**Hand-over note: pouring machine for contract foundry crews**

The customer runs pouring crews for jobbing foundries and builds its own equipment. Its people still pour from a crane hook, close to the metal. They want a rail-travelling ladle pouring machine with an operator's cabin, delivered with its track and ladle. They plan six a year.

- **Metal:** 1,200 kg of iron per ladle, poured to the last of it. The operator must see the weight left in the ladle.
- **Line:** moulds stand along 7 m, and the machine should cover that at 0.5 m/s or more. The bay is 16 m long, end to end.
- **Moulds:** tops up to 1,300 mm above the floor, pouring cups up to 250 mm in from the near edge. The lip must draw back clear of the line. We may choose where the rails lie.
- **Inoculant:** grain has to reach the stream during the whole pour.
- **Tipping:** from fully tipped back to level within 12 s. A stop button must end a pour, not freeze it. The ladle must stay held if air or power fails.
- **Ladle change:** the crane may not reach over the machine. A full ladle must be able to wait while an empty one leaves.
- **On the crane:** one person pours the same ladle by hand, with no more than 150 N.
- **Operator:** seated, shielded from splash, with lip and cup in view.
- **Limits:** 10 t on the rails with a full ladle. Nothing above 4.6 m, where the crane passes.
- **Site:** 400 V three-phase, 20 kW, and air at 5 bar. Steel hangers beyond the moulds, every 1,880 mm, may carry supply lines at about 3.45 m.
- **Surroundings:** indoors, with radiant heat, splashes and abrasive dust.

Their own fitters do the repairs on site, so worn parts should be standard items that come out singly.

The designer's answer:

**Where the ladle turns**

The cup is small and the stream has to stay on it, so I settle the tilt axis first. If the ladle turns about its own centre of gravity, the drive is light, but the lip swings on a radius of about 1.1 m and two other axes must chase it. I put the axis through the lip instead, 1,580 above the floor. The stream then starts in one place at every angle, 280 above the tallest mould.

The price is torque. Ladle, pallet and iron come to about 2,430 kg, and their centre lies up to 1.13 m from the axis: 23.8 kN x 1.13 m = 27 kN m. With the cradle I estimate 31 kN m at the worst angle.

A reducer on the pivot itself would have to give all of that. A toothed sector takes a ratio of 300 to 42 off it. At the sector's pitch radius of 900 the tooth force is 31 / 0.9 = 34 kN. A 7.5 kW servo gives 35.8 N m; times 165, times 300/42, times 0.92 makes 38.8 kN m, which I rate at 38.5, at 10 degrees a second. The motor's 85 N m brake could hold about 100 kN m at the cradle, but the reducer between them is rated for 5,600 N m, which makes 40 there, still above the 31. What the reducer gets when the brake closes in mid-tilt has yet to be calculated. I leave out hydraulic cylinders, because a burst hose beside liquid iron is a fire.

**One column, not two**

Two columns would carry the ladle evenly, but one would stand between the cabin and the lip, and its steel counts against the 10 t. I use one column on the far side and accept an overhung cradle.

To be safe I count everything that turns, about 31.7 kN, at 0.80 m from the inner bearing, so 25 kN m. On the 140 shaft that bends with 94 MPa; 31 kN m of torsion adds 58 MPa in shear, 137 MPa combined. The shaft is 42CrMo4 in two spherical roller bearings, which forgive the column's flexing. A track roller on the cradle bears on a wear strip on the column and relieves the shaft up to 60 degrees of tilt. A locking assembly clamps the cradle on a plain seat, so it can be set level with the rollers before it is tightened.

**Reaching over the moulds**

The column stands on an upper cart that feeds 400 across the track. I lay the rails so that the moulds' near edge is 1,210 from the track's centre line. Drawn back, the lip is 140 short of the moulds; fed forward, it is 260 over them. The column's front is cut back underneath and passes 31 above a 1,300 mould at its edge.

The lifting eyes' plates beside the upper cart are cut back too. At 45 wider, one would leave the cart's corner only 7.6 at full feed, which can shear a finger. As they are, the corner keeps 39 at full feed and 25 when drawn back, and a finger needs 25. The column's skirt, though, passes only 15 above these plates' shoulders and the wheel lids beside them, which can still catch a finger. Shoulders and lids must come down by 11, which leaves 26.

Two size 45 profile rails guide the cart, because they also resist the uplift from the overhung ladle. The rail nearer the ladle bears 31.7 x 1.29 / 0.5 = 82 kN of the overhung load and about 11 kN of the column. I estimate 65 kN of that on its worse carriage, against a rating of 94. A 400 N m gearmotor on a 100 pinion pushes with 8 kN. That presses the flanks of pinion and rack with about 670 MPa, too much for soft C45, so I take both from the catalogue with hardened teeth.

Four 100 kN load cells sit between cart and column. Pendulum links load them straight, and check straps take the side forces. Level, the ladle and cradle put 31.7 x 1.435 / 0.69 = 66 kN on the two nearer cells, 48 kN of it on the front one, and the column takes that past 50. Cells for 50 kN would be overloaded, so cells and links are of the next size, with M24 threads. That coarsens the reading: 1,200 kg is only 3 % of what the four can carry. Weighing the whole machine at its wheels would bury the iron in a much larger dead weight.

For travel, one driven axle with 315 wheels gets 950 N m, which is 6 kN at the rail. The wheels are catalogue crane wheels for 60 kN each; half of the machine's 9 t on one of them would be 44 kN. Before rolling resistance that would accelerate 9 t at 0.67 m/s². Speed is 600 mm/s. Hooks under the rail heads back up stability, and hydraulic dampers close the track.

**Changing ladles without the crane**

Setting ladles straight into the cradle would bring the crane over the machine. So each ladle rides on its own pallet, and rollers pass it between the carriage and two fixed conveyors, one for full ladles and one for empties. Rollers at 181 pitch keep at least five under the 1,060 runners. Each roller lifts out singly.

In the cradle, two tongues enter the runners and two jaws take the pallet's pins, so the latches carry no weight. Air opens the latches, and springs keep them shut without it.

On the crane the bail gearbox turns the ladle. The trunnions lie 118 above the filled ladle's centre of gravity: enough to hang upright, little enough to tip lightly. I estimate 1.43 kN m with friction. Through 150:1 at 35 % and a 0.33 m wheel radius that is 83 N.

**Heat, grain and supply**

The cabin stands at the other end of the carriage, its seat turned to a bay window. A screw meters grain from a hopper on the column, and air blows it out of a tube to meet the stream about 80 under the lip. The tube's end lies in the stream's own plane, so the grain crosses it at every tilt.

A floor duct for the supply would fill with dust and splashes. I hang a trough on the site's hangers and lay an energy chain in it, with glide rails where its upper run would otherwise lie on nothing. The tilt leads run in a coated glass-fibre sleeve.

**Making six a year**

Six machines do not pay for castings or press tools. Frames are sawn S235 box section and laser- or flame-cut plate, folded where that saves a weld. The cradle is S355. Shafts are turned; sector and tilt pinion are toothed in 42CrMo4. Gearboxes, rollers, bearings, wheels, rack, feed pinion and controls are bought.

Large welded frames move, so precision comes last. Ground packers level the guide beds on the finished carriage. The column's bearing bores and reducer seat are ground after welding, with only 0.45 of stock a side, so the welding jig has to be good.

Assembly runs track, carriage with its wheelsets, feed, carriage rollers, column, tilt, cradle, inoculator, cabin, conveyors, ladle, latches, chain. Wheelsets drop out downward. The ladle rolls off before anyone works on the cradle.

**Check against the note**

- Iron, 1,200 kg: missed. Cells and tilt drive bear it, but it is 171 litres and fills the lining only about half. Nobody may fill the rest, since the tilt drive is not sized for it. So the lining must be thickened until the drive can bear a brimful ladle. How thick that is has to be worked out, and mass, trunnion height and hand force again with it. At full tilt the lining's wall falls toward the spout by only 1.4 degrees, so whether the last of the iron leaves is to be tested.
- Line and speed: met, 8 m at 600 mm/s. The track with its stop bases is 14.4 m long.
- Moulds: met, 260 of reach and 140 of withdrawal. The 31 over the tallest mould is tight and needs level rails.
- Level within 12 s: met by the drive's figures, 9 s plus ramps. A stop starts a stored back-tilt and cuts the tilt drive's torque after 10 s; that a full pour is always level by then is to be tested.
- Held without air or power: met at rest, by brakes and latch springs. If power fails in mid-tilt, it also depends on the reducer bearing the closing brake, which has yet to be calculated.
- Weight display and grain dose: to be tested.
- Ladle change: met; a full ladle waits on one conveyor while the empty leaves on the other.
- Hand force: 83 N by estimate with the present lining, to be tested with the thicker one. A frozen charge would ask about twice that.
- Operator's view and splash protection: provided for, to be tested from the seat.
- Mass on the rails: 6.6 + 1.2 + 1.2 = 9.0 t by estimate. Lining in all of the ladle's spare half would add 171 x 2.1 = 359 kg, so up to 9.4 t, to be weighed.
- Height: met, about 4.2 m over the leads on the tow arm.
- Power: not shown yet. The motors' ratings add up to 17 kW at their shafts; losses, the 24 V supply and the cabinet's cooler come on top. They do not all run at full load at once, so the highest draw of those that may run together must be worked out before release.
- Air: latches and stoppers are laid out for the site's 5 bar; that they open fully at it is to be tested.
- Hangers: met, one trough bracket to each at 1,880.
- Repairs: partly met. Rollers come out singly, and bearings, seals, gearboxes, wheels, rack and feed pinion are standard, though the wheels come out in pairs with their axle. Sector, tilt pinion and wear strip are made for this machine. The tilt pinion must become a catalogue item too; whether any such pinion bears the sector's 34 kN is to be checked. I know of none for sector and wear strip, so would a spare of each with each machine do, and a spare wheelset for the wheels?
- Heat, splashes and dust: shielded and sealed against, to be tested.

The weak spot is of my own making, and it stays open. Above 60 degrees of tilt the shaft and its locking assembly carry the cradle alone. The assembly's 64 kN m is a rating for torque; whether it bears up to 25 kN m of bending as well must be checked with its maker. If it doesn't, a stronger one must go in.

The model below doesn't have the thicker lining, the lower shoulders and wheel lids or a catalogue tilt pinion. It is not released until lining, shoulders and lids are in and the questions of the tilt pinion, the spares, the locking assembly, the reducer under braking and the power draw are settled.

design.py (build123d, millimetres) builds the pieces and their assembly, and ends with product, the parts list, where each made piece names the folder of its shop programs. Its other words: bodies: what moves as one, the first standing still; joins: how the copies of a body hold; joints: a tree, each at 0 in the pose drawn; after: joints that move first; holds_by: the pair that keeps a setting, or hand, or load; stops: copies that meet at the end of a range; couples: gears, screws, belts and cables; springs: their two ends; cables: drawn only; order: each copy with the way it comes from, and how far; show: about six seconds of the product at work; stands: false if it is held, hung or bolted down; mounted: what a wall, door or bench holds; comes_out: pulls right out; carries: the load of its use; yearly: how many are made in a year; spec: the ratings, loads, sizes and flows of such a product; drives: what moves each axis; tools: tool points with their payload; unit: two parts of one bought reducer or screw. Part 1 of 8:

FILE: design.py
"""Rail-travelling ladle pouring machine: X along the rails, Y toward the moulds, X = 0 in the ladle's middle."""
import math

from build123d import *


# ---- stock plate and sheet
T2, T3, T5, T6, T8, T10, T13, T16, T19, T25, T38, T51 = 1.9, 3.04, 4.76, 6.35, 7.94, 9.53, 12.7, 15.88, 19.05, 25.4, 38.1, 50.8
BEND_R = {T2: 2.5, T3: 4, T5: 6, T6: 10, T8: 16, T10: 22}  # inside radius on the brake
EDGE_BREAK, HAND_GIRTH = 0.3, 400  # all cut edges are broken at the bench; it is drawn on the open panels, and on cut-outs that a hand passes

# ---- stock box sections: width, height, wall
LONG_BEAM, END_BEAM, CROSS_BEAM, DUCT = (101.6, 254, T13), (101.6, 203.2, T13), (101.6, 203.2, T6), (152.4, 76.2, 3.2)
LEG, SILL, JOIST, CABIN_TUBE = (101.6, 101.6, 4), (101.6, 152.4, 4), (50.8, 101.6, 4), (50.8, 50.8, 2.5)
CRADLE_BEAM, RUNNER, SLAT = (152.4, 254, T13), (203.2, 101.6, T6), (127, 76.2, 3.2)
STAND_TUBE, TROUGH = (31.75, 31.75, 2.5), (63.5, 63.5, 4.5)
BED_BEAM, BED_TIE, BED_FOOT, DECK_LEG = (50.8, 254, 3.2), (38.1, 50.8), (88.9, 88.9, T6), (76.2, 76.2, 3.2)

# ---- screws: across flats and head height of ISO 4017; head diameter and key of ISO 4762; clearance holes
HEX_HEAD = {8: (13, 5.3), 12: (18, 7.5), 16: (24, 10), 20: (30, 12.5), 24: (36, 15)}
CAP_HEAD = {3: (5.5, 2.5), 5: (8.5, 4), 8: (13, 6), 12: (18, 10)}
CLEAR = {3: 3.2, 5: 5.5, 8: 9, 12: 13.5, 16: 17.5, 20: 22, 24: 26}
SWITCH_D, LEAD_IN, KEYWAY_R = 18, 1, 0.5  # inductive switches M18 x 1; chamfer on seats and shaft ends; keyway corners in hardened hubs
TRUING = 0.45  # stock a side on a bore or pad that is too large for the mill: it is welded in a jig and then ground

# ---- track
TRACK_Y, GAUGE, TRAVEL = 130, 1300, 8000
RAIL_H, RAIL_FOOT, RAIL_HEAD, RAIL_TOE = 108, 108, 60, 10  # ASCE 60 rail
SLEEPER_L, SLEEPER_W, SLEEPERS, SLEEPER_IN, CLIP_OUT, ANCHOR_OUT = 1650, 200, 10, 50, 76, 140
CLIP_H, BUFFER_Z, BUFFER_L, BUFFER_STUD, TRACK_STOP, STOP_BASE, STOP_RIB_OUT = 18, 200, 50, 37, (240, 240), (250, 360), 90
DAMPER_D, DAMPER_L, DAMPER_NOSE, DAMPER_STROKE, DAMPER_CAP, DAMPER_RING = 64, 240, 60, 150, 20, (76, 12)  # hydraulic, M64 x 2
DAMPER_OUT, OVERRUN, FINAL_LIMIT, FINAL_CAM_L, FINAL_Y = DAMPER_NOSE + DAMPER_STROKE + DAMPER_CAP, 250, 30, 650, 30
RAIL_TOP = T19 + RAIL_H
SCRAPER = [(-110, 130), (36, 130), (36, 93), (14, 93), (14, 60), (110, 60), (110, 330), (-110, 330)]  # its lip hooks under the rail head
SCRAPER_BOLTS = [(-75, 290), (75, 290)]

# ---- travel carriage
CART_X0, CART_X1, BEAM_OUT = -3100, 1712, 859
CART_TOP = BED_FOOT[1] + BED_BEAM[1] + BED_TIE[1]  # level with the conveyors' beds
CART_IN = BEAM_OUT - LONG_BEAM[0] / 2
LEG_X, GUIDE_X = (-3049, -2130, -1211), (790, 1290)
SCRAPER_X = (LEG_X[0] - CROSS_BEAM[0] / 2 - T13, CART_X1 + 2 * T13)  # the carriage's two ends
STOP_X = [x + side * (TRAVEL / 2 + OVERRUN + DAMPER_OUT) for x, side in zip(SCRAPER_X, (-1, 1))]
RAIL_L = STOP_X[1] - STOP_X[0]
SLEEPER_PITCH = (RAIL_L - 2 * SLEEPER_IN) / (SLEEPERS - 1)
CAM_BAYS, SWITCH_BRACKET, SWITCH_IN = (3, 8), (90, 60), 65
SWITCH_X = CART_X1 + T13 - SWITCH_IN
WHEEL_D, WHEEL_FLANGE_D, WHEEL_W, WHEEL_FLANGE_W, WHEEL_PLAY = 315, 355, 100, 20, 2.5
AXLE_X, AXLE_D, AXLE_L, AXLE_PRESS = (-1870, 1525), 82.5, 1570, 0.09  # for bearings of 3 1/4 inch
AXLE_Z = RAIL_TOP + WHEEL_D / 2
AXLE_PAD, AXLE_BOLTS, AXLE_FLANGE, AXLE_PILOT, INSERT_D, UNIT_T = 215, 165, 205, (120, 6), 105, 18
PAD, PAD_BOLTS, PAD_HOLE, PAD_T, UNIT_FLANGE = 200, 143, 80, T19 - TRUING, 175  # the flanges of travel and feed drive
TRAVEL_DRIVE_Y = -280
CHEEK = [(0, 195), (371.2, 195), (371.2, 555), (155, 555), (155, 390), (0, 390)]  # cut back to leave a finger's room, 25, beside the upper cart
CHEEK_OUT, EYE_AT, LUG_EYE_AT, EYE_D, EYE_HOLE, AXLE_SLOT, WHEEL_LID = 560, (279, 620), (285, 535), 140, 65, 110, (260, 170)
DUCT_Y, DUCT_X0, DUCT_X1, DUCT_PORTS, DUCT_PORT_D = 420, -1540, 1380, [(300, -10), (-895, 15), (1120, -40), (1205, 42)], 50
UPPER_DUCT_X = (-2450, -1790)  # over the driven axle, which so comes out downward
DUCT_Z, UPPER_DUCT_Z = CART_TOP - CROSS_BEAM[1] - DUCT[1] / 2, CART_TOP + DUCT[1] / 2
JUNCTION_BOX, JUNCTION_SCREWS, SHELF, SHELF_Z, SHELF_EARTH = (200, 120, 120), 230, (380, 136), 270, (165, -35)
EARTH_AT, EARTH_LUG, TOOTHED_T = (540, 1130), (17, 40, 3), 0.8
STATION, STATION_SCREWS, STATION_LEG_Z, STATION_END_AT = (68, 53), 84, 1100, (-340, 300)  # stop buttons at floor level
SCANNER, SCANNER_SCREWS, SCANNER_SHELF, SCANNER_Y, SCANNER_Z = (104, 130), 124, (150, 112), -190, (226, 150)

# ---- cross feed and weighing
FEED, GUIDE_Y, GUIDE_L, GUIDE_PITCH, GUIDE_SCREWS = 400, 140, 1760, 105, 17
GUIDE_W, GUIDE_H, BLOCK_H, BLOCK_BOLTS, BLOCK_Y = 45, 38, 60, (100, 80), (-635, 520)  # profile rail of size 45
BED_BAR, BED_L, SHOULDER = (69.85, 22.225), 1780, 6.35  # both seats and the master rail's shoulder are ground and drilled in place
PACKER = (76, 100, T6)  # each is ground to suit the finished frame, 3 to 9 thick, so that both beds lie in one plane before they are stitched on
BED_T, BED_Z = BED_BAR[1] - TRUING, CART_TOP + PACKER[2]
GUIDE_Z = BED_Z + BED_T
SLIDE_Z = GUIDE_Z + BLOCK_H
SLIDE_REAR, SLIDE_FRONT = -720, 600  # the faces that meet the stops
SLIDE = [(680, -900), (860, -900), (860, SLIDE_REAR), (1260, SLIDE_REAR), (1260, -900), (1420, -900), (1420, -410), (1480, -410), (1480, 250), (1420, 310), (1420, SLIDE_FRONT), (680, SLIDE_FRONT)]
SLIDE_T = T38 - TRUING
SLIDE_TOP = SLIDE_Z + SLIDE_T
SLIDE_WINDOW, SLIDE_WINDOW_AT, FEED_STOP, FEED_STOP_X = (190, 760), (980, -200), (160, 135), 1060
FEED_MODULE, FEED_TEETH, FEED_FACE, FEED_HUB, FEED_SHAFT, FEED_KEY = 4, 25, 40, (70, 25), 35, (10, 20.8)  # DIN 6885 keyway
FEED_Y, FEED_PAD_Z, RACK_X, RACK_BAR, RACK_L, RACK_GAPS, RACK_BOLTS = 100, 292, 1146, 40, 600, 47, (-240, -80, 80, 240)
FEED_Z = SLIDE_Z - T2 - RACK_BAR + FEED_MODULE - FEED_MODULE * FEED_TEETH / 2
RACK_Y = FEED_Y - 16 * math.pi * FEED_MODULE
CELL_X, CELL_TURN, CELL, CELL_NOSE, CELL_BOLTS, PEDESTAL = (745, 1435), (0, -30), (50, 222, 50), 25, (-172, -121), (70, 110, T51 - TRUING)
LINK_H, LINK_STUDS, SPACER = 84, (25, 72), (50.8, 9)  # each spacer is faced to suit, until the four cells share the load as they should
CELL_Z = SLIDE_TOP + PEDESTAL[2]
KEEPERS, KEEPER_D, KEEPER_NECK, KEEPER_HEAD, KEEPER_GAP, STRAP = [(1440, -370, 180), (1440, 230, 180), (740, 250, 270)], 62, 36, 16, 1, (280, 50)  # x, y and the way of its check strap
BOARD, BOARD_SCREWS, SUM_BOX, SUM_BOX_SCREWS, SUM_BOX_AT, BOARD_LIFT = (110, 70, 1.6), (100, 60), (150, 110, 50), 130, (1030, 400), 10
GLAND, CELL_GLAND_Y, GLAND_X, GLAND_RISE, CART_WAY = (15, 18), -92, 28, 17, (DUCT_PORTS[3][0], 240)

# ---- column
BASE_Z = CELL_Z + CELL[2] + LINK_H + SPACER[1]
BASE_TOP, STRAP_Z = BASE_Z + T38, BASE_Z - KEEPER_GAP - T5
BASE_X, BASE_Y, BASE_WINDOW, BASE_WINDOW_AT = (700, 1490), (-760, 870), (270, 1260), (975, 130)
COLUMN_X, FLARE_X, KNEE_Z, COLUMN_TOP = (780, 1200), 1400, 1025, 2525
COLUMN_W = COLUMN_X[1] - COLUMN_X[0]
COVER_LINE = [(-745, KNEE_Z), (-145, 2280), (770, COLUMN_TOP)]
FRONT_LINE = [(1380, COLUMN_TOP), (1380, 1390), (BASE_Y[1] - T13, 1320), (BASE_Y[1] - T13, KNEE_Z)]
COVER_SCREWS = [(0, 236 + 156 * k) for k in range(8)] + [(1, 150), (1, 750)]  # leg of the cover, distance along it
GUSSET, GUSSET_Y, TIES = (60, 140), (-732, 100, 600), [(-500, 900), (250, 900)]
GUARD_LINE, GUARD_W, GUARD_SLOT = [(1380, 2520), (1715, 2410), (1715, 2330), (1380, 1650)], 90, (1690, 2495)
SKIRT = [(-750, 570), (BASE_Y[1], 570), (BASE_Y[1], 1080), (510, 1080), (510, 1270), (340, 1270), (340, 750), (-750, 750)]
SKIRT_SCREWS, SKIRT_RETURN = (-650, -100, 450, 800), 80
CONDUIT_D, CONDUIT_WALL, CONDUIT_Y, CONDUIT_Z = 44.45, 3, -110, (1157, 2170)
CELL_COVER, CELL_COVER_W, CELL_COVER_X, CELL_COVER_SCREWS = [(-915, 548), (-915, 678), (-760, 678), (-760, 750)], 150, (685, 1275), (35, 115)
APRON_X, APRON_Z, APRON_LIP, APRON_BOLTS = (-850, 1200), (565, 915, 1270), 30, (740, 880, 1020, 1160)
APRON_NOTCHES, APRON_NOTCH_Z = [(-660, -440), (440, 545)], 620  # for the sides of the roller track

# ---- tilt
PIVOT_Y, PIVOT_Z, TILT, TILT_MAX = 1200, 1580, 36, 90
TILT_MODULE, SECTOR_TEETH, PINION_TEETH, MESH_ANGLE, SECTOR_ENDS, BACKLASH = 6, 300, 42, 26, (-49.8, 46.2), 0.3
MESH = TILT_MODULE * (SECTOR_TEETH + PINION_TEETH) / 2
REDUCER_Y, REDUCER_Z = PIVOT_Y - MESH * math.cos(math.radians(MESH_ANGLE)), PIVOT_Z + MESH * math.sin(math.radians(MESH_ANGLE))
SECTOR_HEEL, SECTOR_KNEE, SECTOR_LAND, SECTOR_WINDOW = (-75, 65), (430, 105), 20, [(280, -130), (560, -460), (730, -170), (730, 110), (560, -40)]
SHAFT_D, SHAFT_SEAT, COLLAR_D, NOSE_D = 140, 140.03, 160, 40  # bearing seats 140 m6; the nose centres end plate and encoder magnet
SLEEVE_BORE = SHAFT_SEAT - 0.06  # the seal sleeves are shrunk on
SPLINE_MODULE, HUB_TEETH, SPLINE_PLAY, RELIEF_W, RELIEF_R = 3, 50, 0.06, 28, 4  # involute spline with room for the hob to run out
BEARING_D, BEARING_W, RACE_R, BEARING_FLOAT, SEAL_D, SEAL_W, SEAL_GAP, THROAT_D = 210, 53, 98, T2, 190, 15, 3, 166  # bearing 23028, seal 160 x 190 x 15
HOUSING_D, HOUSING_L, CAP_D, CAP_T, CAP_SPIGOT, CAP_PCD, CAP_BOLTS = 250, 80, 330, 16, 6, 290, 6
HUB_D, HUB_L, HUB_FLANGE_D, HUB_FLANGE_T, HUB_PCD, HUB_BOLTS, DOWEL = 210, 120, 320, 30, 266, 8, (20, 70)  # the pilot is ground to suit the sector, H7/g6; a spring pin between each two bolts
SLEEVE_L, BOSS_D, LOCKING, END_PLATE_T, END_PCD, END_BOLTS, PILOT_PLAY = 28, 290, (190, 128), 22, 100, 3, 0.04
BEARING_X = (COLUMN_X[0] - CAP_T + CAP_SPIGOT, COLUMN_X[1] + CAP_T - CAP_SPIGOT)  # outer faces
HUB_X = BEARING_X[1] - BEARING_W - SLEEVE_L
SECTOR_X = HUB_X - HUB_FLANGE_T - T51
PINION_X, PINION_FACE, PINION_HUB, PINION_BORE, PINION_KEY, WASHER_D = 1044, 60, (150, 66), 90, (25, 50.4), 110  # DIN 6885 keyway
REDUCER_FLANGE, REDUCER_PCD, REDUCER_BOLTS, REDUCER_SPIGOT, REDUCER_RATIO = (400, 22), 350, 8, 250, 165
REDUCER_SEAT = (404, TRUING)  # ground square to the pivot bores on the welded column
REDUCER_X = COLUMN_X[1] - REDUCER_SEAT[1]
MOTOR_OUT, MOTOR_DROP, MOTOR_SQUARE, MOTOR_L, MOTOR_PCD, MOTOR_SPIGOT, MOTOR_SHAFT = 180, 560, 190, 470, 215, 180, 38  # IEC flange 215
MOTOR_KEY, ENCODER_SPAN, ENCODER_RISE, ENCODER_SCREWS, ENCODER_COLLAR, BRIDGE_DOWEL = (10, 22.3), 240, 30, 64, 25, (5, 12, 16)  # DIN 6885 keyway
BRIDGE_SLOT = (8, 5.1)  # one dowel locates the encoder bridge; the other only clocks it, in a slot that points at the first
DOG_D, DOG_L, DOG_R, DOG_ANGLE, OVERTRAVEL, TILT_STOP = 60, 80, 810, 20, 1, (120, 78)
DOG_ENDS = [180 - MESH_ANGLE + DOG_ANGLE + side * TILT_MAX / 2 for side in (1, -1)]  # its bearing with the ladle level, and fully tipped
SENSOR_HUB, SENSOR_HUB_SCREWS, SENSOR_HUB_AT, LATCH_WAY = (60, 150, 32), 130, (640, 1500), (1328, 1428)
FEEDER_WAY, WALL_WAY_D, COVER_WAY = (0, 2245), 44, (1140, 755)
CLAMP_SCREWS, CLAMP_RISE, WALL_CLAMP, ARM_CLAMPS = 38, 20, (950, LATCH_WAY[1]), [(150, 260, 0), (150, 380, 0), (450, 700, 90)]
STRIP_R, STRIP_W, STRIP_OVER, STRIP_BOLTS, SUPPORT_WHEEL, SUPPORT_BLOCK, SUPPORT_LEAN = 840, 90, 3, 5, (62, 29), (110, 110), 30
RATING_PLATE, RATING_PLATE_AT = (160, 95), 828

# ---- cradle, pallet and ladle, level: v toward the spout from the pallet's middle, w up from the runners' soles
PIVOT_V, PIVOT_W, ARM_X = 1020, 1050, 610
BEAM_V, BEAM_W, POST_DEPTH, POST_NECK, POST_ACCESS, ARM_LAND, ARM_RING = 585, 325, 180, 140, 200, 20, 190
BEAM_TOP = BEAM_W + CRADLE_BEAM[1] / 2
POST_V, NECK_W = (BEAM_V - CRADLE_BEAM[0] / 2, BEAM_V + CRADLE_BEAM[0] / 2), (PIVOT_W - POST_NECK, PIVOT_W + POST_NECK)
POST_FRONT = [(POST_V[1], BEAM_TOP), (POST_V[1], 800), (770, NECK_W[0]), (PIVOT_V + POST_NECK, NECK_W[0])]  # a gooseneck over the moulds
POST_BACK = [(PIVOT_V + POST_NECK, NECK_W[0] + T10), (PIVOT_V + POST_NECK, NECK_W[1]), (700, NECK_W[1]), (POST_V[0], 1000), (POST_V[0], BEAM_TOP)]
SHAFT_X0, SHAFT_X1 = ARM_X + 1, BEARING_X[1] - 1
SHAFT_L = BEARING_X[1] + END_PLATE_T - SHAFT_X0
BOSS_L = BEARING_X[0] - SLEEVE_L - ARM_X
SEATS_Z = [(ARM_X + BOSS_L - SHAFT_X0 + 1, BEARING_X[0] + BEARING_W - SHAFT_X0), (HUB_X - SHAFT_X0 - 2, SHAFT_X1 - SHAFT_X0)]  # along the pivot shaft
COLLAR_END = HUB_X - HUB_L - SHAFT_X0
RELIEF = (SPLINE_MODULE * (HUB_TEETH - 3), COLLAR_END, COLLAR_END + RELIEF_W)
SPLINE_Z = (RELIEF[2], SEATS_Z[1][0])
ARM = [(-445, 200), (560, 200), (560, 450), (-150, 450), (-395, 410), (-425, 370), (-456, 280)]
ARM_WEB = [(380, 440), (POST_V[1] + ARM_LAND, 440), (POST_V[1] + ARM_LAND, 792), (779, NECK_W[0] - ARM_LAND), (PIVOT_V + POST_NECK + ARM_LAND, NECK_W[0] - ARM_LAND),
           (PIVOT_V + POST_NECK + ARM_LAND, NECK_W[1] + ARM_LAND), (692, NECK_W[1] + ARM_LAND), (400, 918)]
TONGUE_TIP, TONGUE_LEAD = 380, 50
PIN_AT, PIN_D, PIN_BOSS_D, PIN_END = (-410, 325), 80, 110, 668
PALLET_PLAY, PIN_CONE, JAW_LAND, GUIDE_LEAD = 2.5, 10, 10, (12, 60)  # the pallet is drawn as it rolls in; the rising cradle takes up the play
LATCH_AT, LATCH_R, LATCH_SPAN, LATCH_SWING, LATCH_GAP, LATCH_SQUARE, VANE_SCREWS = (-270, 270), (195, 235), (152, 187), 30, 2, 17, 90
VANE_D, VANE_L = 98, 80  # double-vane actuator of size 63
LATCH_EAR, LATCH_SPRING, SPRING_POST_D, SPRING_X = (18, 68), (30, 3.5, 32, 165, 238), 12, 680  # spring: outside, wire, coils, free and fitted length
SPRING_ANCHOR = (LATCH_EAR[0] + LATCH_SPRING[4] + SPRING_POST_D, LATCH_EAR[1])
HEAT_SHIELD, HEAT_SHIELD_W, HEAT_SHIELD_SCREWS = [(105, 0), (65, 0), (65, 82), (-65, 82)], 130, [(-40, 90), (40, 90)]
HEAT_SHIELD_HOLES = [(LATCH_AT[0] + a, LATCH_AT[1] + b) for a, b in HEAT_SHIELD_SCREWS]
HOSE_WAY = (570, 260)  # the latches' hose crosses inside the cradle beam
PALLET_L, PALLET_W, RUNNER_X, SLATS = 1060, 1040, 343, 8
PALLET_TOP = RUNNER[1] + SLAT[1]
PALLET_SIDE = [(-535, 102), (530, 102), (530, 190), (-250, 190), (-340, 280), (-340, 445), (-460, 445), (-535, 340)]
PALLET_HOOD = [(-444, 440), (-470, 440), (-530, 340), (-530, PALLET_TOP)]
LADLE_V, LADLE_R, LADLE_TOP, HOOP, RIM_R = 20, 455, 1150, (520, 930), 500  # a plain rolled drum
LINING_WALL, LINING_FLOOR, SPOUT_LINING, LINING_SHRINK = 80, 120, 42, 0.4
ANCHOR, ANCHOR_GAP = [(0, 0), (22, 0), (22, 5), (6, 8), (6, 12), (22, 24), (17, 30), (0, 18)], 1  # half a Y on its foot; its plastic coat burns out and leaves it room to grow
ANCHOR_Z, ANCHORS, SPOUT_ANCHORS = (250, 520, 790), 6, [(x, z) for x in (-105, 105) for z in (180, 450)]
VENT_D, VENT_W, VENTS, BOTTOM_VENT_X = (8, 10), (260, 450, 640, 830, 1020), 12, (-250, 0, 250)  # steam holes in the shell, and in hoop and bottom
SPOUT_W, SPOUT_L, SPOUT_ROOT, SPOUT_RISE = 280, 570, 940, 7
SPOUT_START = math.sqrt(LADLE_R ** 2 - (SPOUT_W / 2) ** 2)
SLAG_ROOT, SLAG_LEAN, SLAG_WING, SLAG_NOTCH = 960, 24, 115, (110, 55)
SLAG_CHANNEL, SLAG_SILL, SLAG_RISE, SLAG_CAP = 50, 1090, 25, (100, 30)  # in the lining of the slag spout
SHELL_Z = PALLET_TOP + T10
NOTCHES = [(90, math.degrees(math.asin(SPOUT_W / 2 / LADLE_R)), LADLE_TOP - SPOUT_ROOT), (270, math.degrees(SLAG_NOTCH[0] / 2 / LADLE_R), SLAG_NOTCH[1])]  # bearing, half angle, depth
TRUNNION_W = 640  # a little over the filled ladle's centre of gravity: it hangs upright and tips lightly
TRUNNION_D, TRUNNION_COLLAR, SADDLE, SADDLE_X, SADDLE_W = 95, 110, (220, 300), 575, 685
GEAR_STUB, GEAR_KEY, GEAR_KEY_SEAT, GEAR_PCD, GEAR_BOLTS = (80, 100), (22, 14, 90), 9, 160, 8  # two DIN 6885 keys
BAIL_X, BAIL_TOP, BAIL_ARM_W, BAIL_EYE_D, BAIL_BEAM, BAIL_END_H, BAIL_BOLTS = 605, 1960, 90, 200, (76.2, 127, T6), 170, (27, 85, 143)
LOOP_ROD, LOOP_R, LOOP_DROP = 38.1, 58, 25
LOOP = [(-110, 0, 0), (-110, 280, 0), (0, 660, 0), (110, 280, 0), (110, 0, 0)]
HANDWHEEL_AT, HANDWHEEL_D, HANDWHEEL_TUBE, SPOKES, SPOKE_D = (-850, -365, 617), 660, (25.4, 3), 6, 15.875
HANDWHEEL_HUB, HANDWHEEL_SHAFT, HANDWHEEL_KEY, HAND_RATIO = (86, 56), 30, (8, 18.3), 150
GEAR_CASE_L, WORM_CENTRES, WORM_OUT = 140, 143, 85  # the worm runs under its wheel, outside the cradle's arm
BAIL_RANGE = (-100, 50)  # off the cradle: from pouring out on the crane to tipping off the slag

# ---- inoculator
FEEDER_Z = COLUMN_TOP + T13 + T6
HOPPER_AT, HOPPER_W, HOPPER_Z, OUTLET = (1100, 1015), 400, (3020, 3400), 40
STAND_TOP, STAND_L, SIDE_RAIL_Z = 3050, 575, 2916
STAND_X = tuple(HOPPER_AT[0] + side * (HOPPER_W + STAND_TUBE[0]) / 2 for side in (-1, 1))
STAND_Y = tuple(HOPPER_AT[1] - (HOPPER_W + STAND_TUBE[0]) / 2 + run for run in (0, STAND_L))
FEEDER_BOLTS, FEEDER_SLOT = [(x, y) for x in (930, 1165) for y in (850, 1310)], 16  # the slots set the jet on the stream
TROUGH_Z, TROUGH_Y, TROUGH_PLATE_W, WORM_BOLTS, AIR_Y, SENSOR_Y = 2625, (785, 1400), 130, 84, 1350, 1150
SPIRAL_WIRE, SPIRAL_R, SPIRAL_PITCH, SPIRAL_TURNS, SPIRAL_HUB_L, WORM_SHAFT = 6.35, 19, 30, 19, 68, 19
CHUTE_D, CHUTE_WALL, CHUTE_R, CHUTE_DROP = 44.45, 3, 90, 8
CHUTE = [(0, 0, 0), (0, 135, 0), (-HOPPER_AT[0], 120, -840), (-HOPPER_AT[0], -35, -970)]  # it blows in the stream's own plane, 80 under the lip, and so meets it at every tilt
MOTOR_FOOT, MOTOR_FOOT_X = [(776, FEEDER_Z), (776, TROUGH_Z - 35), (640, TROUGH_Z - 35), (640, 2502)], (862, 987)
LID_HANDLE, LID_HANDLE_AT = (50, 20, 25), (1140, 835)

# ---- platform, stair and shields
FLOOR_Z, PLATFORM_Y, LEG_Y, SHIELD_POST_Y, SILL_Z = 1315, (-540, 1100), (-489, 860), (-489, 470), 550
PLATFORM_X1 = LEG_X[2] - LEG[0] / 2
JOIST_Z = FLOOR_Z - T5 - JOIST[1] / 2
BAY_W = LEG_X[1] - LEG_X[0] - LEG[0]
SCREEN_H = JOIST_Z - JOIST[1] / 2 - SILL_Z - SILL[1] / 2
SCREEN_RIM, SCREEN_CORNER, MESH_PITCH, MESH_WIRE = 45, 110, 40, 4
SHIELD_TOP = 1543
SHIELD = [(-530, 400), (1000, 400), (1000, 1226), (850, 1297), (-465, 1297), (-465, 1430), (520, 1430), (520, SHIELD_TOP), (-530, SHIELD_TOP)]
STRINGER = [(-540, 1305), (-600, 1305), (-880, 470), (-880, CART_TOP), (-680, CART_TOP), (-540, 800)]
TREADS, TREAD = [(-700, 1010), (-780, 765), (-860, 520)], (155, 40)
RAILING_X, RAILING_D, RAILING_WALL, RAILING_R, BALUSTER_Y, KNEE_RAIL_Z, KNEE_RAIL_SLOPE = (-2050, -1283), 38.1, 2.6, 76, -490, 1705, 46
RAILING = [(-822, 560, 0), (-822, 1760, 0), (-550, 2150, 0), (-285, 2150, 0), (-285, FLOOR_Z - T5, 0)]
STAIR_W = RAILING_X[1] - RAILING_X[0] - RAILING_D - 2 * T6
STAIR_RAIL_L = (BALUSTER_Y - RAILING[0][0] - RAILING_D) / math.cos(math.radians(KNEE_RAIL_SLOPE))
DECK_X, DECK_Y, DECK_Z, DECK_LIP, DECK_LEG_Y, DECK_BRACE = (-2690, -1440), (-1900, -950), 695, 150, (-1010, -1760), (450, 50)
DECK_LEG_IN, DECK_FOOT, DECK_ANCHOR = T5 + T6 + DECK_LEG[0] / 2, (150, 100), 72

# ---- cabin
CABIN_X, CABIN_Y, CABIN_TOP, BAY_Y, BAY_IN = (-2915, -1265), (-200, 1180), 3405, 730, 190
CABIN_PLAN = [(CABIN_X[0], CABIN_Y[0]), (CABIN_X[1], CABIN_Y[0]), (CABIN_X[1], BAY_Y + 5), (CABIN_X[1] - BAY_IN, CABIN_Y[1]), (CABIN_X[0], CABIN_Y[1])]
CABIN_Z, POST = FLOOR_Z + T3, CABIN_TUBE[0]
WALL_H, WALL_SET = CABIN_TOP - T3 - POST - CABIN_Z, 6
REAR_W, LEFT_W, SIDE_W = CABIN_X[1] - CABIN_X[0] - 2 * POST, CABIN_Y[1] - CABIN_Y[0] - 2 * POST, BAY_Y - CABIN_Y[0] - 2 * POST
FRONT_W, BAY_RUN = REAR_W - BAY_IN, CABIN_Y[1] - POST - BAY_Y
BAY_L, BAY_ANGLE = math.hypot(BAY_IN, BAY_RUN), math.degrees(math.atan2(BAY_IN, BAY_RUN))
WINDOW_Z, WINDOW_H, SIDE_WINDOW, BAY_WINDOW, FRONT_WINDOW, DOOR_WINDOW, GLASS, GLASS_LAP = 2772, 865, 580, 280, 1150, 356, 6, 20
JAMB_X, HINGE_X, HINGE_D, HINGE_Z, DOOR, DOOR_Z, DOOR_OPEN, DOOR_MAX = -1915, -1300, 16, (1560, 2485, 3140), (590, 2035, 30), 1325, 63, 69
HANDLE_AT, HANDLE_SCREWS, VENT_Z, VENT, VENT_SLOTS = (-535, 2295), 44, 1630, (200, 210), 7
ROSE, HANDLE_SPINDLE, HANDLE_SQUARE, DOOR_TONGUE = (64, 12), 20, 13, (85, 120, 30)
SPINDLE_REACH = DOOR[2] + 2 + POST + 1
FAN_AT, FAN_W, FAN_HOLE, FAN_SCREWS = (980, 3200), 200, 170, 176
CABIN_BOLTS = [(x, y) for x in (-2800, -1600) for y in (-90, 1010)]
ROOF_EYE, ROOF_EYES = (90, 105, 32), [(-2840, -170), (-1320, -170), (-2840, 1160), (-1530, 1160)]
TOWER_AT, TOWER_POLE, TOWER_LAMP, TOWER_SCREWS = (-2700, -110), 260, (64, 76), 56
TOW_X, TOW_Y, TOW_POST_H, TOW_RISE, TOW_L, TOW_PORT, TOW_BOX_AT, TOW_BRACE = -2262, (55, 490), 385, 5, 1650, 60, 1330, 140
TOW_STRUT_H = TOW_POST_H + (TOW_Y[1] - TOW_Y[0]) * math.tan(math.radians(TOW_RISE))
RACEWAY, RACEWAY_AT, RACEWAY_L, RACEWAYS = [(30, 0), (95, 0), (95, 335), (120, 335)], (-7280, 1545, 3465), 1880, 7  # one side of the energy chain's trough
RACEWAY_ARM, RACEWAY_BOLTS, FIXED_RACEWAY = (-105, 645), (545, 615), 3  # the chain is screwed down in the middle of this length
SUPPLY_BRACKET, SUPPLY_OUT, SUPPLY_DIP = 3, 205, (130, 18)  # the supply box stands behind the trough, clear of the chain's upper run; its leads rise through the trough's open floor
DRAG_CHAIN, DRAG_PITCH, DRAG_LINKS, DRAG_R, DRAG_LOOP_X, DRAG_SLOPE, DRAG_TOW_Z = (170, 60), 90, 5, 180, 1760, 19, 3965
DRAG_PLATE_L, DRAG_FOOT_T, DRAG_SCREWS = 90, 9, [(50, -50), (50, 50)]
CHAIN_FIXED_X = RACEWAY_AT[0] + (FIXED_RACEWAY + 0.5) * RACEWAY_L - DRAG_SCREWS[0][0]
GLIDE_RAIL_W, GLIDE_RAILS = 40, 3  # a side; they are as high as the lower run, and carry the upper run on from the fixed end
CABINET, CABINET_AT, PANEL, PANEL_SCREWS, PANEL_OFF = (800, 1800, 400), (-2855, 420), (720, 1490), (680, 1450), 25
PANEL_HOLE, PANEL_BOLT, PANEL_BOLT_FLANGE = 10, (8, 16, 8.1), (18, 1.2)  # ISO 273 coarse, under a DIN 6921 flange bolt: thread, length, head height
CABLE_HOLE, CABLE_WAY, ROOF_HOLE_D, ROOF_HOLE_AT = (160, 360), (-2700, 420), 80, (-2770, 100)
MODULES = {  # width, height, depth, places on the mounting plate
    "Main switch": (105, 160, 90, [(-270, 620)]), "Contactor": (70, 110, 120, [(-130, 620), (-30, 620)]), "Safety relay": (110, 100, 115, [(90, 620)]),
    "Power supply": (85, 125, 130, [(240, 620)]), "PLC": (330, 125, 110, [(-120, 270)]), "Weighing amplifier": (70, 110, 100, [(240, 270)]),
    "Tilt drive": (130, 330, 230, [(-270, -230)]), "Feed drive": (80, 260, 200, [(-130, -230)]), "Travel inverter": (110, 260, 190, [(0, -230)]),
    "Small inverter": (75, 190, 160, [(130, -230), (250, -230)]), "Valve terminal": (120, 90, 70, [(250, -620)]),
    "Control fuses": (40, 80, 90, [(-191, 620)]), "Drive fuses": (120, 70, 90, [(125, 270)]), "Braking resistor": (330, 100, 60, [(-160, -660)]), "Earth terminal": (80, 60, 60, [(80, -660)])}
DESK, DESK_OFF, JOYSTICK_X, JOYSTICK_SCREWS, STOP_AT, SCREEN, SCREEN_SCREWS = (560, 250, 910), 340, (-215, 215), 70, (170, 85), (260, 190), 240
DESK_KNEE_ROOM, DESK_FOOT_W, DESK_BOLTS = (160, 60, 800), 38, 210
SEAT_AT, SEAT_H, SEAT_BOLTS, DESK_WAY = (-1853, 698), 680, 240, 90  # seat and desk face the lip through the bay window

# ---- roller tracks: x from the track's middle, y from its first roller
CHAIN_PITCH, CHAIN_ROLLER, CHAIN_PLATE, SPROCKET_TEETH, SPROCKET_D, SPROCKET_T = 19.05, 12.07, 16.1, 15, 100, 11  # chain 12B-1
SPROCKET_PCD = CHAIN_PITCH / math.sin(math.pi / SPROCKET_TEETH)
ROLLER_PITCH, ROLLER_D, ROLLER_WALL, ROLLER_X, CHAIN_X = 9.5 * CHAIN_PITCH, 88.9, 7.6, (-550, 519), (-607, -574)
ROLLER_Z = PIVOT_Z - PIVOT_W - ROLLER_D / 2
SPINDLE_D, SPINDLE_HEX, SPINDLE_STUB, SPINDLE_END, SPINDLE_PIN, SEAT_D, SEAT_T = 35, 27, 20, 24, (6, 40), 92, 14  # with its seat unscrewed, a roller slides into the hole and lifts out
SIDE_T, WEB_X, SIDE_TOP, SIDE_LIP, SIDE_FOOT, FOOT_BOLT_OUT, LIP_SCREW_IN, CHAIN_GUARD_W = T8, (-640, 535), 600, 85, 75, 48, 58, 190
SEAT_X, SIDE_RIB, SIDE_RIBS = WEB_X[1] + 1 - SEAT_T, (65, 170), {"long": (1, 9), "short": (), "cart": (9,)}
SPINDLE_PIN_X = WEB_X[0] - SPINDLE_PIN[0] / 2 - 0.2
SECTIONS = {  # rollers, length before the first and after the last, foot bolts, the roller behind which the drive hangs, gaps with a hood screw and with a guard screw
    "long": (12, 65, 90, (-120, -1205, -1930), 3, range(0, 8), (8, 10)),
    "short": (6, 90, 90, (-120, -845), None, (), (0, 2, 4)),
    "cart": (11, 65, 65, (14, -1704), 4, range(3, 7), (0, 2, 7, 9))}
CONVEYOR_X, CONVEYOR_Y, CART_TRACK_Y = (435, 2520), -1005, 975
DRIVE_Z, DRIVE_SHAFT, DRIVE_BOLTS = ROLLER_Z - ROLLER_PITCH * math.sin(math.radians(60)), 30, 150
HOOD_X, HOOD_R, HOOD_BAR, HOOD_END = -945, 100, (25.4, 44.45), 110
BED_X, BED_TIE_X, BED_FOOT_L, SOCKET_WAY = (-480, 590), (HOOD_X, 590 + BED_BEAM[0] / 2), 200, 40
END_STOP_Z, END_WINDOW, END_BUFFERS, LINE_BOX_AT = (80, 720), (140, 370), [(-440, 670), (440, 670)], (-400, 280)
STOPPER, STOPPER_FLANGE, STOPPER_ROD, STOPPER_STROKE, STOPPER_BOLTS = (90, -60, 110), (130, 14), 50, 60, 100
STOPPER_X, STOPPER_Z, STOPPER_GAP = 245, CART_TOP - BED_TIE[1] + T19, {"long": 2, "cart": 8}  # before the wall of a runner; a waiting ladle's spout stays behind the conveyor's mouth
STOPPER_PLATE_W = 2 * (CART_TRACK_Y - (STOPPER_GAP["cart"] + 0.5) * ROLLER_PITCH - TRACK_Y + CART_IN)
SENSOR_GAPS, SENSOR_Z, SENSOR_BRACKET_W = {"long": (2, 3), "short": (), "cart": (1, 9)}, 508, 50  # pallet past the stopper, at the stopper; home, in the mouth
DOCK_X, DOCK_Z, DOCK_FLAG, TAIL_STATION = BED_X[0] + BED_BEAM[0] / 2 + SWITCH_IN, 290, (145, 40), (-400, 520)
CONVEYOR_L = SECTIONS["long"][1] + (SECTIONS["long"][0] + SECTIONS["short"][0] - 1) * ROLLER_PITCH + SECTIONS["short"][2]

LOW, HIGH = (Align.CENTER, Align.CENTER, Align.MIN), (Align.CENTER, Align.CENTER, Align.MAX)
RIGHT, LEFT, FRONT, REAR, UP, DOWN = (1, 0, 0), (-1, 0, 0), (0, 1, 0), (0, -1, 0), (0, 0, 1), (0, 0, -1)


# ======================================================================== features that many pieces share
def sin(degrees):
    return math.sin(math.radians(degrees))


def cos(degrees):
    return math.cos(math.radians(degrees))


def facing(way, x=0, y=0, z=0):
    """A place whose z points along way; its y stays upright where it can."""
    return Location(Plane((x, y, z), Vector(UP).cross(Vector(way)) if way[0] or way[1] else RIGHT, way))


def ring_of(diameter, count, start=0, at=(0, 0)):
    return [(at[0] + diameter / 2 * cos(start + 360 * k / count), at[1] + diameter / 2 * sin(start + 360 * k / count)) for k in range(count)]


def corners(across, along=None):
    return [(a * across / 2, b * (along or across) / 2) for a in (-1, 1) for b in (-1, 1)]


def pair(apart, at=(0, 0)):
    return [(at[0] - apart / 2, at[1]), (at[0] + apart / 2, at[1])]


def outline(points, mode=Mode.ADD):
    """A polygon in the open sketch, whichever way round its corners run."""
    area = sum(a[0] * b[1] - a[1] * b[0] for a, b in zip(points, [*points[1:], points[0]]))
    Polygon(*(points if area > 0 else points[::-1]), align=None, mode=mode)


def holes(d, spots, way=UP, depth=None):
    """Holes in the open part, drilled from the side that way points to."""
    with Locations(*[facing(way, *spot) for spot in spots]):
        Hole(d / 2, depth)


def boss(d, length, spot=(0, 0, 0), way=UP, mode=Mode.ADD):
    with Locations(facing(way, *spot)):
        Cylinder(d / 2, length, align=LOW, mode=mode)


def block(xs, ys, zs, radius=0, axis=Axis.Z, mode=Mode.ADD):
    """A block in the open part, its edges along one axis rounded."""
    solid = Solid.make_box(xs[1] - xs[0], ys[1] - ys[0], zs[1] - zs[0], Plane((xs[0], ys[0], zs[0])))
    add(solid.fillet(radius, solid.edges().filter_by(axis)) if radius else solid, mode=mode)


def keyway(width, top, length, both=False, radius=0):
    block((-top * both, top), (-width / 2, width / 2), (0, length), radius, mode=Mode.SUBTRACT)


def lead_ins(part, size=LEAD_IN):
    """Chamfers the round edges at both ends of a turned piece."""
    rims = part.edges().filter_by(GeomType.CIRCLE).group_by(Axis.Z)
    chamfer(rims[0] + rims[-1], size)


def root_radius(part, d, radius):
    """Rounds the foot of a turned step."""
    fillet(part.edges().filter_by(GeomType.CIRCLE).filter_by(lambda edge: abs(2 * edge.radius - d) < 0.01).sort_by(Axis.Z)[0], radius)


def deburred(blank, t, edge):
    """A flat or folded sheet with the edges of its outline and windows broken on both sides."""
    with BuildPart() as sheet:
        add(blank)
        if edge:
            skins = sheet.faces().filter_by(lambda face: 2 * face.area > t * face.outer_wire().length)
            loops = [loop for skin in skins for loop in (skin.outer_wire(), *skin.inner_wires().filter_by(lambda hole: hole.length > HAND_GIRTH))]
            rims = [rim for loop in loops for rim in loop.edges()]
            chamfer([rim for rim in rims if rims.count(rim) == 1], edge)
    return sheet.part


def box_section(width, height, wall):
    with BuildSketch() as section:
        RectangleRounded(width, height, 2 * wall)
        RectangleRounded(width - 2 * wall, height - 2 * wall, wall, mode=Mode.SUBTRACT)
    return section.sketch


def ring_section(outside, inside):
    with BuildSketch() as section:
        Circle(outside / 2)
        Circle(inside / 2, mode=Mode.SUBTRACT)
    return section.sketch


def folded(line, t, radius=None):
    """The section of a folded sheet: line is one face, and the metal lies to its left."""
    radius, line = radius or BEND_R[t], [Vector(p) for p in line]
    lefts = [Vector(UP).cross(b - a).normalized() for a, b in zip(line, line[1:])]
    other = [p + (a + b) * (t / (1 + a.dot(b))) for p, a, b in zip(line, [lefts[0], *lefts], [*lefts, lefts[-1]])]
    with BuildSketch() as section:
        outline([(p.X, p.Y) for p in line + other[::-1]])
        for k, (a, b) in enumerate(zip(lefts, lefts[1:]), 1):
            inside, outside = (other[k], line[k]) if a.cross(b).Z > 0 else (line[k], other[k])
            fillet(section.vertices().sort_by_distance(inside)[0], radius)
            fillet(section.vertices().sort_by_distance(outside)[0], radius + t)
    return section.sketch


def channel(width, depth, t, radius=None):
    """A folded U with its back on the x axis."""
    return folded([(-width / 2, depth), (-width / 2, 0), (width / 2, 0), (width / 2, depth)], t, radius)


def length_of(section, length, mitres=(0, 0)):
    """A length of stock along z; a mitre slopes an end across x."""
    spare = 100 * any(mitres)
    with BuildPart() as piece:
        extrude(Pos(0, 0, -spare) * section, amount=length + 2 * spare)
        if spare:
            split(bisect_by=Plane((0, 0, 0), z_dir=(-sin(mitres[0]), 0, cos(mitres[0]))), keep=Keep.TOP)
            split(bisect_by=Plane((0, 0, length), z_dir=(-sin(mitres[1]), 0, cos(mitres[1]))), keep=Keep.BOTTOM)
    return piece.part


def tube_cap(width, height, wall):
    with BuildPart() as cap:
        block((-width / 2, width / 2), (-height / 2, height / 2), (0, T3), 2 * wall)
    return cap.part


def grommet(hole, wall):
    """Sits in a wall that lies under z = 0."""
    with BuildPart() as ring:
        Cylinder(hole / 2, wall, align=HIGH)
        boss(hole + 4, 3)
        boss(hole + 4, 3, (0, 0, -wall), DOWN)
        Hole(hole / 2 - 6)
        lead_ins(ring)
    return ring.part


def make_grommet():
    return grommet(DUCT_PORT_D, DUCT[2])


def make_roof_grommet():
    return grommet(ROOF_HOLE_D, T3)


def make_wall_grommet():
    return grommet(WALL_WAY_D, T16)


def make_beam_grommet():
    return grommet(WALL_WAY_D, CRADLE_BEAM[2])


def make_arm_grommet():
    return grommet(DUCT_PORT_D, LEG[2])

def make_cabinet_grommet():
    return grommet(ROOF_HOLE_D + 40, 2)


def make_side_grommet():
    return grommet(DUCT_PORT_D, 2)


def make_floor_grommet():
    """Edge strip round the cable way through cabinet, floor and deck."""
    (width, length), grip = CABLE_HOLE, T5 + T3 + 2
    with BuildPart() as strip:
        for over, zs, mode in ((0, (0, grip), Mode.ADD), (2, (-3, 0), Mode.ADD), (2, (grip, grip + 3), Mode.ADD), (-6, (-3, grip + 3), Mode.SUBTRACT)):
            block((-width / 2 - over, width / 2 + over), (-length / 2 - over, length / 2 + over), zs, 30 + over, mode=mode)
    return strip.part


def tube_bush(width, height, wall):
    """Covers the cut edge of a box section that ends on z = 0."""
    with BuildPart() as bush:
        for inset, zs, radius, mode in ((0, (0, 3), 2 * wall, Mode.ADD), (wall - 0.3, (-12, 0), wall, Mode.ADD), (wall + 2, (-12, 3), 2, Mode.SUBTRACT)):
            block((inset - width / 2, width / 2 - inset), (inset - height / 2, height / 2 - inset), zs, radius, mode=mode)
    return bush.part


def make_duct_bush():
    return tube_bush(*DUCT)


def make_arm_bush():
    return tube_bush(*LEG)


def make_conduit_bush():
    with BuildPart() as bush:
        boss(CONDUIT_D, 3)
        boss(CONDUIT_D - 2 * CONDUIT_WALL + 0.6, 12, way=DOWN)
        Hole(CONDUIT_D / 2 - 2 * CONDUIT_WALL)
    return bush.part


def make_toothed_washer():
    return length_of(ring_section(15, 8.4), TOOTHED_T)


def make_earth_lug():
    width, length, thickness = EARTH_LUG
    with BuildPart() as lug:
        block((-width / 2, width / 2), (-length / 2, width / 2), (0, thickness), 5)
        boss(9, length / 2 + 5, (0, -length, 4.6), FRONT)
        Hole(4.2)
    return lug.part


def make_cable_clamp():
    with BuildPart() as clamp:
        block((-10, 10), (-CLAMP_SCREWS / 2 - 7, CLAMP_SCREWS / 2 + 7), (0, 3), 4)
        block((-10, 10), (-12, 12), (0, CLAMP_RISE + 12))
        holes(14, [(0, 0, CLAMP_RISE)], RIGHT)
        holes(CLEAR[5], ring_of(CLAMP_SCREWS, 2, 90))
    return clamp.part


def bent(section, line, radius):
    with BuildPart() as piece:
        with BuildLine() as path:
            FilletPolyline(*line, radius=radius)
        sweep(Plane(line[0], z_dir=Vector(line[1]) - Vector(line[0])) * section, path.wire())
    return piece.part


def half_gap(module, teeth, r):
    """Half the angle of a tooth gap at this radius."""
    pitch_r = module * teeth / 2
    involute = lambda at: math.degrees(math.tan(a := math.acos(min(pitch_r * cos(20) / at, 1))) - a)
    return 90 / teeth + math.degrees(BACKLASH / 2 / pitch_r) - involute(pitch_r) + involute(r)


def spline_bore(teeth):
    return SPLINE_MODULE * teeth - 5


def spline_outline(teeth):
    """The broach for a hub that slides on a splined shaft."""
    radii = [SPLINE_MODULE * (teeth / 2 + rise) for rise in (-0.95, -0.3, 0.4, 1.15)]
    flank = [(r, 180 / teeth - half_gap(SPLINE_MODULE, teeth, r) + math.degrees(SPLINE_PLAY / r)) for r in radii]
    tooth = [(r, -a) for r, a in flank] + flank[::-1]
    return [(round(r * cos(360 * k / teeth + a), 3), round(r * sin(360 * k / teeth + a), 3)) for k in range(teeth) for r, a in tooth]


def splined(teeth, length):
    with BuildSketch() as broach:
        outline(spline_outline(teeth))
    extrude(broach.sketch, amount=length, mode=Mode.SUBTRACT)


def tooth_gaps(module, teeth, half_span=180):
    """The gaps between involute teeth of 20 degrees, to each side of a tooth on +x."""
    pitch_r = module * teeth / 2
    base_r, root_r, over_r = pitch_r * cos(20), pitch_r - 1.25 * module, pitch_r + 1.1 * module
    half = lambda r: half_gap(module, teeth, r)
    spot = lambda r, side: (r * cos(half(r)), side * r * sin(half(r)))
    with BuildSketch() as gap:
        with BuildLine():
            for side in (-1, 1):
                ThreePointArc(spot(max(root_r, base_r), side), spot(pitch_r, side), spot(over_r, side))
                if base_r > root_r:
                    Line(spot(root_r, side), spot(base_r, side))
            ThreePointArc(spot(root_r, -1), (root_r, 0), spot(root_r, 1))
            Line(spot(over_r, -1), spot(over_r, 1))
        make_face()
        fillet(gap.vertices().sort_by(Axis.X)[:2], 0.4 * module)
    turns = [(k + 0.5) * 360 / teeth for k in range(teeth)]
    with BuildSketch() as gaps:
        with Locations(*[Rot(0, 0, turn) for turn in turns if min(turn, 360 - turn) <= half_span]):
            add(gap.sketch)
    return gaps.sketch


def sprocket_section():
    with BuildSketch() as section:
        Circle(SPROCKET_D / 2)
        with PolarLocations(SPROCKET_PCD / 2 + 1, SPROCKET_TEETH):
            Circle(CHAIN_ROLLER / 2 + 1, mode=Mode.SUBTRACT)
    return section.sketch


def finned_motor(d, length, spot, way):
    """The ribbed frame and fan cowl of a three-phase motor, in the open part."""
    with BuildSketch() as frame:
        Circle(0.44 * d)
        with PolarLocations(0, 8, angular_range=180):
            Rectangle(d - 2, 0.04 * d)
    extrude(facing(way, *spot) * frame.sketch, amount=0.65 * length)
    cowl = Solid.make_cylinder(d / 2, 0.35 * length)
    add(facing(way, *spot) * Pos(0, 0, 0.65 * length) * cowl.fillet(0.12 * d, cowl.edges().sort_by(Axis.Z)[-1:]))


def hex_bolt(d, length):
    flats, height = HEX_HEAD[d]
    with BuildPart() as bolt:
        with BuildSketch():
            RegularPolygon(flats / 2, 6, major_radius=False)
        extrude(amount=height)
        Cylinder(d / 2, length, align=HIGH)
        chamfer(bolt.edges().sort_by(Axis.Z)[0], 0.6)
    return bolt.part


def cap_screw(d, length):
    head, key = CAP_HEAD[d]
    with BuildPart() as screw:
        Cylinder(head / 2, d, align=LOW)
        Cylinder(d / 2, length, align=HIGH)
        with BuildSketch(Plane.XY.offset(d)):
            RegularPolygon(key / 2, 6, major_radius=False)
        extrude(amount=-0.55 * d, mode=Mode.SUBTRACT)
    return screw.part


def parallel_key(width, height, length):
    with BuildPart() as key:
        with BuildSketch():
            SlotOverall(length, width)
        extrude(amount=height)
    return key.part


def make_set_screw():
    with BuildPart() as screw:
        Cylinder(4, 10, align=HIGH)
        with BuildSketch():
            RegularPolygon(2, 6, major_radius=False)
        extrude(amount=-4, mode=Mode.SUBTRACT)
    return screw.part


def make_limit_switch():
    with BuildPart() as switch:
        boss(SWITCH_D, 55, (0, 0, -17))
        with BuildSketch():
            RegularPolygon(12, 6, major_radius=False)
        extrude(amount=4)
        boss(12, 12, (0, 0, 38))  # M12 plug
    return switch.part


def make_junction_box():
    width, height, depth = JUNCTION_BOX
    with BuildPart() as box:
        block((-width / 2, width / 2), (-height / 2, height / 2), (0, depth - 15), 8)
        block((-width / 2 - 2, width / 2 + 2), (-height / 2 - 2, height / 2 + 2), (depth - 15, depth), 10)  # lid
        Box(JUNCTION_SCREWS + 22, 40, 3, align=LOW)
        holes(CLEAR[8], pair(JUNCTION_SCREWS))
    return box.part


def make_box_shelf():
    with BuildPart() as shelf:
        Box(*SHELF, T6, align=HIGH)
        holes(8, [*pair(JUNCTION_SCREWS), SHELF_EARTH])
    return shelf.part


def make_station_plate():
    with BuildPart() as plate:
        with BuildSketch():
            RectangleRounded(STATION[0], STATION_SCREWS + 20, 5)
        extrude(amount=T8)
        holes(5, ring_of(STATION_SCREWS, 2, 90))
    return plate.part


def make_stop_station():
    width, depth = STATION
    with BuildPart() as box:
        block((-width / 2, width / 2), (-width / 2, width / 2), (0, depth), 8)
        Box(24, STATION_SCREWS + 14, 3, align=LOW)
        boss(EMERGENCY_STOP_COLLAR, EMERGENCY_STOP_COLLAR_H, (0, 0, depth))
        holes(0.82 * EMERGENCY_STOP_D + 0.1, [(0, 0, depth + EMERGENCY_STOP_COLLAR_H)], depth=EMERGENCY_STOP_TRAVEL + 1)
        holes(CLEAR[5], ring_of(STATION_SCREWS, 2, 90))
    return box.part


def make_scanner_shelf():
    with BuildPart() as shelf:
        Box(*SCANNER_SHELF, T8, align=HIGH)
        holes(5, pair(SCANNER_SCREWS))
    return shelf.part


def make_safety_scanner():
    width, height = SCANNER
    with BuildPart() as scanner:
        block((-width / 2, width / 2), (-width / 2, width / 2), (0, height - 55), 14)
        Box(SCANNER_SCREWS + 16, 30, 3, align=LOW)
        with Locations((0, 0, height - 55)):
            Cone(0.34 * width, 0.46 * width, 45, align=LOW)  # window
        boss(0.96 * width, 10, (0, 0, height), DOWN)
        holes(CLEAR[5], pair(SCANNER_SCREWS))
    return scanner.part


# ======================================================================== track
def make_sleeper():
    with BuildPart() as sleeper:
        Box(SLEEPER_W, SLEEPER_L, T19, align=LOW)
        holes(16, [(0, rail * GAUGE / 2 + side * CLIP_OUT) for rail in (-1, 1) for side in (-1, 1)])
        holes(CLEAR[20], [(0, rail * (GAUGE / 2 + ANCHOR_OUT)) for rail in (-1, 1)])
    return sleeper.part


def make_rail():
    foot, head = RAIL_FOOT / 2, RAIL_HEAD / 2
    with BuildPart() as rail:
        with BuildSketch() as section:
            outline([(0, 0), (foot, 0), (foot, RAIL_TOE), (foot - 18, RAIL_TOE), (6, 19), (6, RAIL_H - 33), (head, RAIL_H - 28), (head, RAIL_H), (0, RAIL_H)])
            fillet(section.vertices().sort_by_distance((head, RAIL_H))[0], 9)
            mirror(about=Plane.YZ)
        extrude(amount=RAIL_L / 2, both=True)
    return rail.part


def make_rail_clip():
    heel = RAIL_FOOT / 2 - CLIP_OUT
    with BuildPart() as clip:
        with BuildSketch(Plane.YZ):
            outline([(heel, 0), (24, 0), (24, CLIP_H), (heel - 8, CLIP_H), (heel - 15, RAIL_TOE), (heel, RAIL_TOE)])
        extrude(amount=25, both=True)
        holes(CLEAR[16], [(0, 0)])
    return clip.part


def make_track_stop():
    with BuildPart() as stop:
        with BuildSketch():
            Rectangle(*TRACK_STOP, align=(Align.CENTER, Align.MIN))
        extrude(amount=T25)
        holes(DAMPER_D + 1, [(0, BUFFER_Z - T19)])
    return stop.part


def make_stop_base():
    with BuildPart() as base:
        Box(*STOP_BASE, T19, align=LOW)
        holes(CLEAR[20], [(0, side * ANCHOR_OUT) for side in (-1, 1)])  # floor anchors
    return base.part


def make_stop_rib():
    foot, height = SLEEPER_W / 2 - SLEEPER_IN + STOP_BASE[0] - T25 - 15, TRACK_STOP[1] - 15
    with BuildPart() as rib:
        with BuildSketch():
            outline([(0, 0), (foot, 0), (foot, 20), (20, height), (0, height)])
        extrude(amount=T13)
    return rib.part


def make_track_damper():
    """Its collar lies on z = 0."""
    with BuildPart() as body:
        boss(DAMPER_D, DAMPER_L, (0, 0, DAMPER_NOSE), DOWN)
        lead_ins(body)
        boss(*DAMPER_RING)
        holes(20.1, [(0, 0, DAMPER_NOSE)], depth=DAMPER_STROKE + 40)
    return body.part


def make_track_damper_rod():
    with BuildPart() as rod:
        boss(20, DAMPER_STROKE + 40, (0, 0, DAMPER_NOSE - 40))
        boss(60, DAMPER_CAP, (0, 0, DAMPER_OUT), DOWN)
        lead_ins(rod, 2)
    return rod.part


def make_track_damper_nut():
    with BuildPart() as nut:
        extrude(ring_section(DAMPER_RING[0] + 6, DAMPER_D), amount=DAMPER_RING[1])
        with PolarLocations(DAMPER_RING[0] / 2 + 3, 4):
            Box(6, 8, DAMPER_RING[1], align=LOW, mode=Mode.SUBTRACT)
    return nut.part


def make_final_cam():
    return length_of(box_section(*JOIST), FINAL_CAM_L)


def make_slow_down_cam():
    return length_of(box_section(*JOIST), SLEEPER_PITCH)
